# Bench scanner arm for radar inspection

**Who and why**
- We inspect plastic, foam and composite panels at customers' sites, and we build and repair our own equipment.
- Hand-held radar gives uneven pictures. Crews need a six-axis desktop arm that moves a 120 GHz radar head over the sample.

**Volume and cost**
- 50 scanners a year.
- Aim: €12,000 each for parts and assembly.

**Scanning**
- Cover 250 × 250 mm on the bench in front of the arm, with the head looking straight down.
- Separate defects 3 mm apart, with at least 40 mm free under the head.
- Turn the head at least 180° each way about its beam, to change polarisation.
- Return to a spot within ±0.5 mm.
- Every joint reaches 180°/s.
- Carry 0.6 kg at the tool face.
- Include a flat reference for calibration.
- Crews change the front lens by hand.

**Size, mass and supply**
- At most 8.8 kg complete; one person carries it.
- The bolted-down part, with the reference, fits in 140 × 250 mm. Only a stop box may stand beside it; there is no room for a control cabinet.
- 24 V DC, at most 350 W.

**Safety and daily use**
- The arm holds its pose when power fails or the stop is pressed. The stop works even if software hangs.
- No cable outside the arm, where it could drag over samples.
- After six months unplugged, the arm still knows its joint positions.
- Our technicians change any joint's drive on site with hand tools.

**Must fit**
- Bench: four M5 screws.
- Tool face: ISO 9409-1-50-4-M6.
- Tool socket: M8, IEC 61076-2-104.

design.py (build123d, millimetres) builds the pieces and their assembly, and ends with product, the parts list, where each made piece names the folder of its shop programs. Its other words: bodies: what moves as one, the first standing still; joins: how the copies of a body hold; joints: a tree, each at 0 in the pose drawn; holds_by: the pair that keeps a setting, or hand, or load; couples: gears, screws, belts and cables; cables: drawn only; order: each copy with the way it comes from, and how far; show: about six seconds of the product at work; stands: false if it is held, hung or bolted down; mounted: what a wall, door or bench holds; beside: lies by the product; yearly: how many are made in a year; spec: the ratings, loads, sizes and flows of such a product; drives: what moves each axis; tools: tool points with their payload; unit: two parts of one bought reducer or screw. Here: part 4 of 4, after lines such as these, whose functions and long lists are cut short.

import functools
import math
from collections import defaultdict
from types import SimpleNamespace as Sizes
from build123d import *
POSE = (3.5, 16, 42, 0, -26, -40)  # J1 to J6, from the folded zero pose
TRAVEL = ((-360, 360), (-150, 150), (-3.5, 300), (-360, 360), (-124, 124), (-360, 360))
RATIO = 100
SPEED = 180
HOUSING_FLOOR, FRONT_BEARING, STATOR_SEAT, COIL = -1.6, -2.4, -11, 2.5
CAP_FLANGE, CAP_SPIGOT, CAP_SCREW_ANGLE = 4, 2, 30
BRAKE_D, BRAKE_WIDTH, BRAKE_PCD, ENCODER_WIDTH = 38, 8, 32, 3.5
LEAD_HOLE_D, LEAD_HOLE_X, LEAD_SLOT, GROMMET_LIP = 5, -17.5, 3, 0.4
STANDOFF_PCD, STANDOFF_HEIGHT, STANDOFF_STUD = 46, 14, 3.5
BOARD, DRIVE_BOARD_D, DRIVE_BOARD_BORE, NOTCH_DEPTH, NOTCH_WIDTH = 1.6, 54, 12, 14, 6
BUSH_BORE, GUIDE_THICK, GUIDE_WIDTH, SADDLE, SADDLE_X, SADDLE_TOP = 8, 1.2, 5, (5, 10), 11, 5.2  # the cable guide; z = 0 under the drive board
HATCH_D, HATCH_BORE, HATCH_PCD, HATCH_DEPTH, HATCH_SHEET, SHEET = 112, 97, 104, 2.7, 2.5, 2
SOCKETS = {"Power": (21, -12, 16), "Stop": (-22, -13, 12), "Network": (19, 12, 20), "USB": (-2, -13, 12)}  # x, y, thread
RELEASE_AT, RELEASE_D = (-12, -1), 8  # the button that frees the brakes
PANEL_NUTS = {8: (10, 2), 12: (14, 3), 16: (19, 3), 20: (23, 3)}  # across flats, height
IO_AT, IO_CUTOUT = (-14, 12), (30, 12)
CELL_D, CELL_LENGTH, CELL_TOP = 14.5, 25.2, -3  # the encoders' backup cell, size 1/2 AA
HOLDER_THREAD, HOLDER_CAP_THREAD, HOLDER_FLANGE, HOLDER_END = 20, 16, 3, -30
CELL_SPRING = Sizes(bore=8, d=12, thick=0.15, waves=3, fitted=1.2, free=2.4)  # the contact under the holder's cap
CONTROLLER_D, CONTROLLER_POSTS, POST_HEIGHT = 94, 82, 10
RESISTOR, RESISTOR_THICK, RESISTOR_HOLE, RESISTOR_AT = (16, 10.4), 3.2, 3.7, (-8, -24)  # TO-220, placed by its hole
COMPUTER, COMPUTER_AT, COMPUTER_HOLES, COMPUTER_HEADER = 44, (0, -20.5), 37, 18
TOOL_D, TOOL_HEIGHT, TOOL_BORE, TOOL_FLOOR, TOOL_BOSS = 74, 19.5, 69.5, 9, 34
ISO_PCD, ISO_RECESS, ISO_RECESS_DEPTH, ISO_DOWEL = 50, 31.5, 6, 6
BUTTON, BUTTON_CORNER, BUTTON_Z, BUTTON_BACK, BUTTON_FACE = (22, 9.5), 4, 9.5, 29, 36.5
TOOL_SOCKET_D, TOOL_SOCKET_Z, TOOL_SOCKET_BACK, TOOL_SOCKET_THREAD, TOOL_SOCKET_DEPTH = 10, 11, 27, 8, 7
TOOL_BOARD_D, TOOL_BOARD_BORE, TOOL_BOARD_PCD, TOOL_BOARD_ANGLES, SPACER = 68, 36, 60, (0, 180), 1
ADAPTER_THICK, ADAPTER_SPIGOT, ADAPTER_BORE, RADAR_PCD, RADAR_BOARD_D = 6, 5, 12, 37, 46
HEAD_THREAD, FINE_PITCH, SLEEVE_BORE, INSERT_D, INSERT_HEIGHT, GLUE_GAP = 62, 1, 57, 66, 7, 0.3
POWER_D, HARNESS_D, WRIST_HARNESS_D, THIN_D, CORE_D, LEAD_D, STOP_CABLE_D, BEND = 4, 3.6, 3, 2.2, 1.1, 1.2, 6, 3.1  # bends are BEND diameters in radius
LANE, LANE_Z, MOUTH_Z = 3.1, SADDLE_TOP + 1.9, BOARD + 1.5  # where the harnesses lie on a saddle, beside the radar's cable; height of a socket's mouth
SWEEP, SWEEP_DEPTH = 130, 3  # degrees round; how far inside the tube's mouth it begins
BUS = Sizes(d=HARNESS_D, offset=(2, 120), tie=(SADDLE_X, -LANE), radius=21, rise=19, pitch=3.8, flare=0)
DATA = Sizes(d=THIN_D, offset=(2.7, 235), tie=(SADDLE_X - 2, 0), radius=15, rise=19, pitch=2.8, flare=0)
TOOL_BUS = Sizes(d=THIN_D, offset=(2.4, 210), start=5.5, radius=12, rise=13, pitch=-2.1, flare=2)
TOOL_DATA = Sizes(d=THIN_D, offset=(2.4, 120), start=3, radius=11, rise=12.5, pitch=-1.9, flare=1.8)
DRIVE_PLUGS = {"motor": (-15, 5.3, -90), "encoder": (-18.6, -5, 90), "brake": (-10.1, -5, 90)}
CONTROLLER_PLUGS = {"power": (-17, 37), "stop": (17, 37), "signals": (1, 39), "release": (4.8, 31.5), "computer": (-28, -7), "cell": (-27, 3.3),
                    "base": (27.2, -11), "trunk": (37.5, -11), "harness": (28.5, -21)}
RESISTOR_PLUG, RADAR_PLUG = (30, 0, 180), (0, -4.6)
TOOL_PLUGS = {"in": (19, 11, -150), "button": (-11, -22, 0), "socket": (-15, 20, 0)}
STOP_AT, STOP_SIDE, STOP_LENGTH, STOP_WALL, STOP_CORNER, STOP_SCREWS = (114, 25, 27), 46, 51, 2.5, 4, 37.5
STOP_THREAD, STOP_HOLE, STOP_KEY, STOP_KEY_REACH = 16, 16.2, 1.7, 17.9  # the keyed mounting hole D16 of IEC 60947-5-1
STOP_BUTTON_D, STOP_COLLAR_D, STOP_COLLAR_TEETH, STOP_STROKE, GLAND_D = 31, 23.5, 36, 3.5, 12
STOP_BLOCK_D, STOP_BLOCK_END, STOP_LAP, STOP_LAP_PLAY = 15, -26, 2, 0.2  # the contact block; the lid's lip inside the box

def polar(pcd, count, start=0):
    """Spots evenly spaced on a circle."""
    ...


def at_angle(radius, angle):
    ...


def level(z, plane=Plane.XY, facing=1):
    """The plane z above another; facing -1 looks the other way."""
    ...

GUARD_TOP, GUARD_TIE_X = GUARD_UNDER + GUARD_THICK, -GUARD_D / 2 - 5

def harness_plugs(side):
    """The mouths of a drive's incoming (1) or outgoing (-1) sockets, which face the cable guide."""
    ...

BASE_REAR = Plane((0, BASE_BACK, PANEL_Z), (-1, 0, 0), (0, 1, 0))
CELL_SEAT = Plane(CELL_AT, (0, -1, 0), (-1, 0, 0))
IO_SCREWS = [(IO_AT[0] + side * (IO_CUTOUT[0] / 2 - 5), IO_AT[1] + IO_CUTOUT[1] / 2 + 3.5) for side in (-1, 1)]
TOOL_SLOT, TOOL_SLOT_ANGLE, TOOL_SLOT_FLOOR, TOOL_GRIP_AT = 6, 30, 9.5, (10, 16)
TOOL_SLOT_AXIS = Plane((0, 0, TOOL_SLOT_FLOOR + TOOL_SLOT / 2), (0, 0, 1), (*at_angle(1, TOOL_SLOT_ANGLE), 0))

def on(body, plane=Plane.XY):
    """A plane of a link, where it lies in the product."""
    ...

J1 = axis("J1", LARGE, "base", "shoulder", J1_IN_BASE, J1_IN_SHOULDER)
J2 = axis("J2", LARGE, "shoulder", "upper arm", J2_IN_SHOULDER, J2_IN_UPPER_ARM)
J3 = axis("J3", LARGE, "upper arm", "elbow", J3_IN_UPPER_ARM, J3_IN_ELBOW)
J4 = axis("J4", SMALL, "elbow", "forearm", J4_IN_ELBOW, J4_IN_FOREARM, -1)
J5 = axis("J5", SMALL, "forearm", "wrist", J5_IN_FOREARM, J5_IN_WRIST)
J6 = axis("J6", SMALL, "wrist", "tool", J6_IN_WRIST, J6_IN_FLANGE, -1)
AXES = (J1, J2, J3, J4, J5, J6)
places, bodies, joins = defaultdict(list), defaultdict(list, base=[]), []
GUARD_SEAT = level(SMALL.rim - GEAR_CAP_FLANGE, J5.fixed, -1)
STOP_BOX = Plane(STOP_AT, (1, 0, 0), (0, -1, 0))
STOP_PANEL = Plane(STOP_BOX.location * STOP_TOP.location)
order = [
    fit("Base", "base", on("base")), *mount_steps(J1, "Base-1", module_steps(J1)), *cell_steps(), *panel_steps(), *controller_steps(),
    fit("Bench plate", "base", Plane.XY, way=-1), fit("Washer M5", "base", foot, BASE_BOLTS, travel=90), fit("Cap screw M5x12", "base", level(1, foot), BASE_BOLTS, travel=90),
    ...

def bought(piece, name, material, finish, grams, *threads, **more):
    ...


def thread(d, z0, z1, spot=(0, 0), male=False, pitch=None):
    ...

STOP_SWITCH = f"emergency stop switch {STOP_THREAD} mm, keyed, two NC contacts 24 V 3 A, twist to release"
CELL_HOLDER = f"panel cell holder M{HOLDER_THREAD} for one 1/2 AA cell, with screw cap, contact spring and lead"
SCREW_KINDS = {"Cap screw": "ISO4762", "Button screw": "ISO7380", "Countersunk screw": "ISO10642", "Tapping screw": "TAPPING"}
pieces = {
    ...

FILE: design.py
    **bought("Cell cap", CELL_HOLDER, "PA6", "black plastic", 2, thread(HOLDER_CAP_THREAD, HOLDER_FLANGE, CELL_TOP + CELL_SPRING.fitted, male=True, pitch=FINE_PITCH)),
    **bought("Cell spring", CELL_HOLDER, "spring steel", "nickel", 0.08, flexible=True),
    **bought("Backup cell", "primary cell ER14250, size 1/2 AA, 3.6 V 1.2 Ah, not rechargeable", "steel", "#5a3d8a plastic", 9),
    **bought("Release button", "panel push button M8, one NO contact 30 V 1 A", "brass", "nickel", 3, thread(RELEASE_D, 0, -9, male=True, pitch=1)),
    **bought("Power socket", "panel socket M16, two poles, 30 V 20 A", "brass", "nickel", 14, thread(16, 0, -9, male=True, pitch=1)),
    **bought("Stop socket", "panel socket M12, four poles, 30 V 4 A", "brass", "nickel", 8, thread(12, 0, -9, male=True, pitch=1),
             thread(12, 2, 6, male=True, pitch=1)),
    **bought("Stop plug", "moulded cable plug M12, four poles, 30 V 4 A", "TPU", "black plastic", 8, thread(12, 0, 4, pitch=1)),
    **bought("USB socket", "panel socket M12, USB-C", "brass", "nickel", 8, thread(12, 0, -9, male=True, pitch=1)),
    **bought("Network socket", "panel socket M20, RJ45", "PA6", "black plastic", 8, thread(20, 0, -9, male=True, pitch=1)),
    **bought("Signal terminal", "feed-through terminal, 12 poles, 30 V 2 A", "PA6", "green plastic", 10,
             *[thread(2, 0, 4, (x - IO_AT[0], y - IO_AT[1])) for x, y in IO_SCREWS]),
    **{name: part for d, (across, height) in PANEL_NUTS.items() for name, part in bought(
        f"Panel nut M{d}", f"panel nut M{d} x 1, {across} across flats", "brass", "nickel", round(0.0085 * height * (0.87 * across ** 2 - 0.79 * d ** 2), 1), thread(d, 0, height, pitch=1)).items()},
    **bought("Guide button", "sealed oblong push key 24 V 50 mA", "PC", "#b4b6ba plastic", 2),
    **bought("Tool socket", "flush socket M8, six poles, 30 V 1.5 A", "brass", "nickel", 4,
             thread(TOOL_SOCKET_THREAD, TOOL_D / 2 - TOOL_SOCKET_BACK, TOOL_D / 2 - TOOL_SOCKET_BACK - TOOL_SOCKET_DEPTH, pitch=1)),
    **bought("Stop switch", STOP_SWITCH, "PA6", "#f2b01e plastic", 22, thread(STOP_THREAD, 0, -11, male=True, pitch=1)),
    **bought("Stop mushroom", STOP_SWITCH, "PA6", "#d4202a plastic", 8),
    **bought("Blanking plug", "blanking plug M12 x 1.5", "PA6", "#3a3c40 plastic", 1, thread(GLAND_D, 0, -6, male=True, pitch=1.5)),
    "Gland": {"bought": f"GLAND M{GLAND_D}", "finish": "black plastic"}, "Clinch standoff": {"bought": f"STANDOFF M3x{POST_HEIGHT}"},
    "Dowel 3x6": {"bought": "ISO2338 3x6"}, "Dowel 3x16": {"bought": "ISO2338 3x16"}, "Dowel 6x10": {"bought": "ISO2338 6x10"},
    "Washer M5": {"bought": "ISO7089 M5"}, "Thin nut M2.5": {"bought": "ISO4035 M2.5"}, "Thin nut M3": {"bought": "ISO4035 M3"},
    **{piece: {"bought": piece.replace(kind, standard)} for piece in places for kind, standard in SCREW_KINDS.items() if piece.startswith(kind)},
    "Cap screw M5x12": {"bought": "ISO4762 M5x12", "finish": "stainless steel"}}


def hinge(name, holder, moves, plane, sense=1, **more):
    return {"name": name, "type": "hinge", "on": holder, "moves": moves, "at": list(plane.origin), "axis": list(plane.z_dir * sense), **more}


def via(body, plane, *points):
    """Corners of a cable's way, given in a plane and carried by a body."""
    return [(body, plane.from_local_coords(point)) for point in points]


def cable(d, colour, *legs):
    """A cable along its corners, each of them rounded. A point that comes with a direction lies on the cable itself."""
    corners = [corner for leg in legs for corner in leg]
    ways = [(b[1] - a[1]).normalized() for a, b in zip(corners, corners[1:])]
    through = [(*corners[0], ways[0])]
    for (body, corner, *way), before, after in zip(corners[1:], ways, ways[1:]):
        reach = BEND * d * math.tan(math.radians(before.get_angle(after) / 2))
        through += [(body, corner, *way)] if way else [(body, corner - before * reach, before), (body, corner + after * reach, after)]
    through.append((*corners[-1], ways[-1]))
    return {"d": d, "finish": f"{colour} rubber", "through": [[body, list(point), list(way)] for body, point, way in through]}


def backward(points):
    return [(body, point, *[-way for way in ways]) for body, point, *ways in points[::-1]]


def link(body, *points):
    return via(body, on(body), *points)


def over_board(j, *points):
    return via(j.holder, j.board, *points)


def leads(j):
    """Motor, brake and encoder, each through the notch to its socket on the drive board."""
    (x, y, _), mouth = DRIVE_PLUGS["motor"], lambda name: (*DRIVE_PLUGS[name][:2], MOUTH_Z)
    winding, brake = -STANDOFF_HEIGHT - CAP_FLANGE - COIL, BRAKE_WIDTH - STANDOFF_HEIGHT
    cores = [cable(CORE_D, "red", over_board(j, (LEAD_HOLE_X + u, v, winding), (LEAD_HOLE_X + u, v, MOUTH_Z), (x + 2 * k - 5, y, MOUTH_Z)))
             for k, (u, v) in enumerate(sorted(polar(2 * CORE_D, 6)))]
    return [*cores, cable(LEAD_D, "blue", over_board(j, (-15.9, -1.9, brake), (-15.9, -1.9, MOUTH_Z), mouth("brake"))),
            cable(LEAD_D, "grey", over_board(j, (-20.2, -1, brake + ENCODER_WIDTH - 1), (-20.2, -1, MOUTH_Z), mouth("encoder")))]


def tails(j, side):
    """Behind its tie a harness parts, for its two power plugs and its signal plug."""
    ways = ([(4.4, LANE, LANE_Z), (4.4, 10, MOUTH_Z + 0.5)], [(4, LANE, LANE_Z)], [(3, LANE, LANE_Z)])
    return [cable(CORE_D, "black", over_board(j, *[(u, side * v, w) for u, v, w in ((SADDLE_X, LANE, LANE_Z), *way)], (x, y, MOUTH_Z)))
            for way, (x, y, _) in zip(ways, harness_plugs(side))]


def tied(j, lane, x=SADDLE_X):
    """A point on the line that runs under a drive's cable tie."""
    return over_board(j, (x, lane, LANE_Z))


def curve(body, plane, place, steps):
    """Points with their directions; place gives the point at each share of the way."""
    at = lambda share: plane.from_local_coords(place(share))
    return [(body, at(k / steps), (at(k / steps + 1e-9) - at(k / steps)).normalized()) for k in range(steps + 1)]


def coil(body, plane, c, turns):
    """One sweep up from the plane, the turns that take up the joint's turning, and the corner at which the cable leaves them."""
    r, start = c.offset
    sweep = lambda u: (*at_angle(r + (c.radius - r) * math.sin(u * math.pi / 2) ** 2, start + SWEEP * u ** 1.2), c.rise * u * (2 - u))
    helix = lambda u: (*at_angle(c.radius + c.flare * turns * u, start + SWEEP + 360 * turns * u), c.rise + c.pitch * turns * u)
    *points, (_, end, way) = curve(body, plane, sweep, 4)[:-1] + curve(body, plane, helix, round(8 * turns))
    return [*points, (body, end, way), (body, end + way * (BEND * c.d + 1))]


def joint_coil(j, c, turns):
    """From the saddle down a joint's tube, and into its coil past the output."""
    x, y = at_angle(*c.offset)
    return over_board(j, (*c.tie, LANE_Z), (x, -y, LANE_Z)) + coil(j.turned, level(j.s.pilot - SWEEP_DEPTH, j.fixed), c, turns)


def wrist_coil(c, turns):
    """J6 has no room past its output, so its coil stands over its drive board; the cable runs up it and down the middle."""
    return backward(coil("wrist", Plane(level(c.start, J6.board).origin, J6.output.x_dir, J6.board.z_dir), c, turns))


def to_wrist(y, offset, mouth, z):
    """From the J5 drive under its motor, through the deck, between the runs of the belt, over the guard, down the tube and in a slack loop round the J6 brake."""
    lane = GUARD_TOP + 2
    return (link("forearm", *[(x, y, h) for x, h in ((13.3, 69), (42, 69), (56, 58), (58, 45))]) + via("forearm", GUARD_SEAT, (-33, y, lane), (*offset, lane))
            + link("wrist", (27.5, y, mouth), *[(u, v, z) for u, v in ((19, -23), (-7, -30), (-25, -14), (-25, 14), (-9, 28), (9, 29.5))]))


def behind_panel(spot, depth, straight):
    """From a socket's tail, so deep behind the rear panel, to the lead's first corner."""
    return via("base", on("base", BASE_REAR), (*spot[:2], -depth), (*spot[:2], -depth - straight))


def controller_plug(name, corner):
    """Down into one of the controller's upright sockets."""
    return link("base", (*CONTROLLER_PLUGS[name], corner), (*CONTROLLER_PLUGS[name], CONTROLLER_TOP + 4))


def tool_plug(name):
    return link("tool", (*TOOL_PLUGS[name][:2], TOOL_FLOOR + SPACER + MOUTH_Z))


CONTROLLER_TOP = HATCH_DEPTH - HATCH_SHEET + POST_HEIGHT + BOARD
HEADER_Y, HEADER_Z = COMPUTER_AT[1] + COMPUTER_HEADER, CONTROLLER_TOP + STANDOFF_HEIGHT + 7
RESISTOR_TIP = RESISTOR_AT[0] + RESISTOR[0] - RESISTOR_HOLE + 6

# Rails
#   24 V, 15 A (6 A typical): outside supply, power socket, power lead (1.5 mm2), 15 A fuse on the controller board, and two transistors that block a
#   reversed supply. The drives may take 13 A together.
#   Drives, 24 V: through two 16 A stop relays in series to two 10 A fuses, one for J1 and one for the trunk to J2 to J6, which is limited to 10 A.
#   Each has two 0.5 mm2 cores and two 6.5 A contacts a pole; the run to J6 (5 A) has one. The chopper holds the rail under 27 V with the braking resistor (4 A, two contacts a pole).
#   Permit, 24 V, 0.85 A: the stop circuit, or the release button, for the six brakes and gate drivers. Logic, 24 V, 1 A fuse: never cut by a stop;
#   it feeds each board's 3.3 V converter and the tool socket (0.5 A fuse). Backup, 3.6 V, 1.2 Ah: the cell in the base's wall, through a diode, for the encoders'
#   turn counters. They draw on it only while Logic is off; the controller warns under 3.2 V, and the cell is changed from outside with the power on.
#   These three, their return and a CAN pair are the harness's six signal cores (0.08 mm2, 1 A).
#   Field, 24 V, 2 A fuse: stop circuit and signal terminal. 5 V, 2 A: converter on the controller board, for the computer. 5 V, 0.4 A: the USB socket, for the radar.
# Loads
#   J1 to J6 motors (10 A peak at J1 to J3, 5 A at J4 to J6): the drive board's 12 A bridge, by the red leads, two 0.35 mm2 cores and two contacts a phase.
#   J1 to J6 brakes (24 V, 125 mA): from Permit through a transistor on the same board, by the blue lead; they close without it.
#   J1 to J6 encoders (3.3 V and Backup): the same board's SPI, by the grey lead.
#   Guide button and tool socket: the tool board, at the end of the signal cores, by a lead each.
#   Radar: its own USB cable from the rear panel through all six joints.
#   Stop button: two NC contacts, by the stop cable and the stop lead; either one opens a relay and cuts Permit, until the controller is reset.
#   Release button, cell holder, braking resistor, signal terminal, network socket: the controller board or the computer, by a lead each. There is no fan.
# A harness is a bundle of loose, fine-stranded PTFE cores. Its keyed plugs are under 7 mm across and go through a tube one after another.
# It is tied at each drive board; the coils are also the slack on which a module is plugged outside its link. Cables are drawn without plugs
# Over a turn each way the harness's coils at J1 and J4 shrink to a radius of 17.5 and swell to 26.5, in cups that leave 27; those of J6 stay under the dome.
# Every lead to the controller has a service loop, so that it is plugged while the controller hangs 70 mm under its place.
cables = [
    cable(POWER_D, "red", behind_panel(SOCKETS["Power"], 11, 15), link("base", (-49, 28, 34), (-46, -12, 40), (-16, -6, 47)), controller_plug("power", 48)),
    cable(3, "yellow", behind_panel(SOCKETS["Stop"], 11, 17), link("base", (51, 34, 27), (44, 2, 32), (19, 1, 37)), controller_plug("stop", 36)),
    cable(LEAD_D, "yellow", behind_panel(RELEASE_AT, 15, 25), link("base", (40, 20, 37), (25, 11, 58), (11, 20, 40)), controller_plug("release", 44)),
    cable(HARNESS_D, "grey", behind_panel(IO_AT, 10, 17), link("base", (50, 35, 55), (42, 8, 40), (5, 12, 44)), controller_plug("signals", 55)),
    cable(HARNESS_D, "blue", behind_panel(SOCKETS["Network"], 11, 16),
          link("base", (-16, 34, 73), (-51, -13, 69), (-37, -34, 54), (-8, HEADER_Y, 51), (-8, HEADER_Y, HEADER_Z))),
    cable(THIN_D, "grey", link("base", (-13, HEADER_Y, HEADER_Z - 2)), controller_plug("computer", HEADER_Z)),
    *[cable(CORE_D, "red", link("base", (RESISTOR_TIP, RESISTOR_AT[1] + leg, 4.6), (20 - k, RESISTOR_AT[1] + leg, 4.6), (22 - k, RESISTOR_PLUG[1] + k, 6),
                                (RESISTOR_PLUG[0], RESISTOR_PLUG[1] + k, CONTROLLER_TOP - MOUTH_Z))) for leg, k in ((-3.1, -3), (-2, -1), (2, 1), (3.1, 3))],
    cable(STOP_CABLE_D, "black", via("base", on("base", BASE_REAR), (*SOCKETS["Stop"][:2], SHEET + 26)),
          via("base", Plane.XY, (22, 122, 33), (52, 127, 4), (STOP_AT[0], 120, 4), (STOP_AT[0], 88, STOP_AT[2])), via("base", STOP_BOX, (0, 0, -STOP_BLOCK_D / 2))),
    cable(WRIST_HARNESS_D, "black", tied(J1, LANE), tied(J1, LANE, 29), link("base", (14, -34, 42), (21, -52, 60), (50, -27, 48)), controller_plug("base", 59)),
    cable(1.8, "black", tied(J1, LANE), tied(J1, LANE + 5, 36), link("base", (16, -53, 63), (-1, -43, 59), (23, -39, 36)), controller_plug("harness", 36)),
    cable(HARNESS_D, "black", backward(controller_plug("trunk", 44)), link("base", (29, -43, 34), (0, -46, 54), (27, -45, 70)), tied(J1, -LANE, 39),
          joint_coil(J1, BUS, 4.6), link("shoulder", (-22, 5, -53)), over_board(J2, (48, LANE, 5)), tied(J2, LANE)),
    cable(HARNESS_D, "black", joint_coil(J2, BUS, 2.7), link("upper arm", (104, 6, 27), (122, 4, 122)), tied(J3, LANE, 40), tied(J3, LANE)),
    cable(HARNESS_D, "black", joint_coil(J3, BUS, 2.5), tied(J4, LANE, 40), tied(J4, LANE)),
    cable(HARNESS_D, "black", joint_coil(J4, BUS, 4.75), link("forearm", (-12, 1, 131)), tied(J5, LANE, 31), tied(J5, LANE)),
    cable(WRIST_HARNESS_D, "black", tied(J5, -LANE), to_wrist(-1.2, (2, -1.2), 0.6, 4.5), link("wrist", (25, 23, 16.5)), tied(J6, LANE, 23), tied(J6, LANE)),
    cable(THIN_D, "black", tied(J6, -LANE), tied(J6, -LANE, 20), link("wrist", (17, -15, 23)), wrist_coil(TOOL_BUS, 3.9),
          link("tool", (*at_angle(*TOOL_BUS.offset), TOOL_SLOT_AXIS.origin.Z)), via("tool", on("tool", TOOL_SLOT_AXIS), (0, 0, TOOL_GRIP_AT[1] + 2)), tool_plug("in")),
    cable(THIN_D, "grey", behind_panel(SOCKETS["USB"], 11, 13), link("base", (9, 39, 60), (33, 45, 63), (54, 1, 45)), tied(J1, 0, 16),
          joint_coil(J1, DATA, 4.4), link("shoulder", (-17, 3, -57)), over_board(J2, (38, 0, 6)),
          joint_coil(J2, DATA, 3.05), link("upper arm", (100, 3, 17), (119, 1, 108)), tied(J3, 0, 40),
          joint_coil(J3, DATA, 3), link("elbow", (5, -39, 1)), tied(J4, 0, 40),
          joint_coil(J4, DATA, 4.6), link("forearm", (-6, 3, 137)), tied(J5, 0, 31), tied(J5, 0, 7), to_wrist(1.5, (1, 1.6), 2.8, 7.3),
          link("wrist", (22, 22.5, 21.7)), tied(J6, 0, 27.5), tied(J6, 0, 6), link("wrist", (-7, -7, 21)), wrist_coil(TOOL_DATA, 2.9),
          link("tool", (*at_angle(*TOOL_DATA.offset), 13), (0, 0, 8), (0, 0, -9), (RADAR_PLUG[0], -RADAR_PLUG[1], 3 - ADAPTER_THICK - STANDOFF_HEIGHT))),
    cable(LEAD_D, "white", link("tool", (-3, -BUTTON_BACK, 13), (-3, -22, 13)), tool_plug("button")),
    cable(2, "white", link("tool", (0, TOOL_SOCKET_BACK, 12), (0, 20, 13.2)), tool_plug("socket")),
    cable(LEAD_D, "red", via("base", on("base", CELL_SEAT), (0, 0, HOLDER_END), (0, 0, HOLDER_END - 14)),
          link("base", (-21, -6, 52), (-52, -12, 50), (-54, -12, 28)), controller_plug("cell", 41)),

    *[lead for j in AXES for lead in leads(j)],
    *tails(J1, 1), tails(J1, -1)[2], *[tail for j in AXES[1:4] for side in (1, -1) for tail in tails(j, side)],
    *tails(J5, 1), *tails(J5, -1)[1:], *tails(J6, 1)[1:], tails(J6, -1)[2]]

# A scan: J1 to J6 at each stop, and the seconds to it.
SCAN = [((-13, -39, -35, 0, -4, 0), 0.9),  # calibrate on the mirror
        ((-37, 0, 2, 0, -2, 0), 0.7), ((-4, -10, -10, 0, 0, 0), 0.5), ((30, 0, 2, 0, -2, 0), 0.5),  # first line
        ((19, 25, 40, 0, -14, 0), 0.5), ((-3, 19, 30, 0, -11, 0), 0.5), ((-26, 25, 40, 0, -14, 0), 0.5),  # second line
        ((-23, 11, 13, -30, -13, 90), 0.8), ((16, 11, 13, 30, -13, 270), 1.6),  # slanted looks, turning the polarisation
        ((0, 0, 0, 0, 0, 360), 0.8)]
show = [{"move": {j.name: angle for j, angle in zip(AXES, angles)}, "seconds": seconds} for angles, seconds in SCAN]


product = {
    "name": "Sub-THz imaging scanner arm",
    "yearly": 50,
    "pieces": pieces,
    "bodies": dict(bodies),
    "joins": joins,  # a band's clamp is its own spring, and its pip holds it
    # The axes have no stops: the controller holds them in range, and keeps the arm off the bench and off itself.
    "joints": [
        *[hinge(j.name, j.holder, j.turned, j.fixed, j.sense, range=[low - now, high - now]) for j, now, (low, high) in zip(AXES, POSE, TRAVEL)],
        *[hinge(j.rotor, j.holder, j.rotor, j.rim, j.sense) for j in AXES],
        hinge("J5 input", "forearm", "J5 input", J5.fixed),
        {"name": "stop", "type": "slide", "on": "base", "moves": "mushroom", "at": list(STOP_PANEL.origin), "axis": [0, 0, -1], "range": [0, STOP_STROKE],
         "holds_by": ["Stop mushroom-1", "Stop switch-1"]}],
    "couples": [
        *[{"follows": "J5 input" if j is J5 else j.rotor, "drive": j.name, "ratio": -RATIO, "between": j.gear, "unit": True} for j in AXES],
        {"follows": J5.rotor, "drive": "J5 input", "between": ["Motor pulley-1", "Pulley-1"], "belt": "Belt-1"}],
    "drives": [{"joint": j.name, "by": j.motor, "rated": j.s.rated, "peak": j.s.peak, "speed": SPEED, "brake": True} for j in AXES],
    "tools": [{"on": "Tool flange-1", "at": list(on("tool").origin), "payload_kg": 0.6}],
    "cables": cables,
    "order": order,
    "show": show,
    "stands": False,  # the plate must be bolted to the bench by four M5, which are not among the pieces
    "mounted": ["Bench plate-1"],
    "beside": ["Stop box tube-1"],
    "spec": {"grams": 8800, "volts": 24, "watts": 350, "mates": [["Tool flange-1", f"PCD {ISO_PCD}"]]},
}
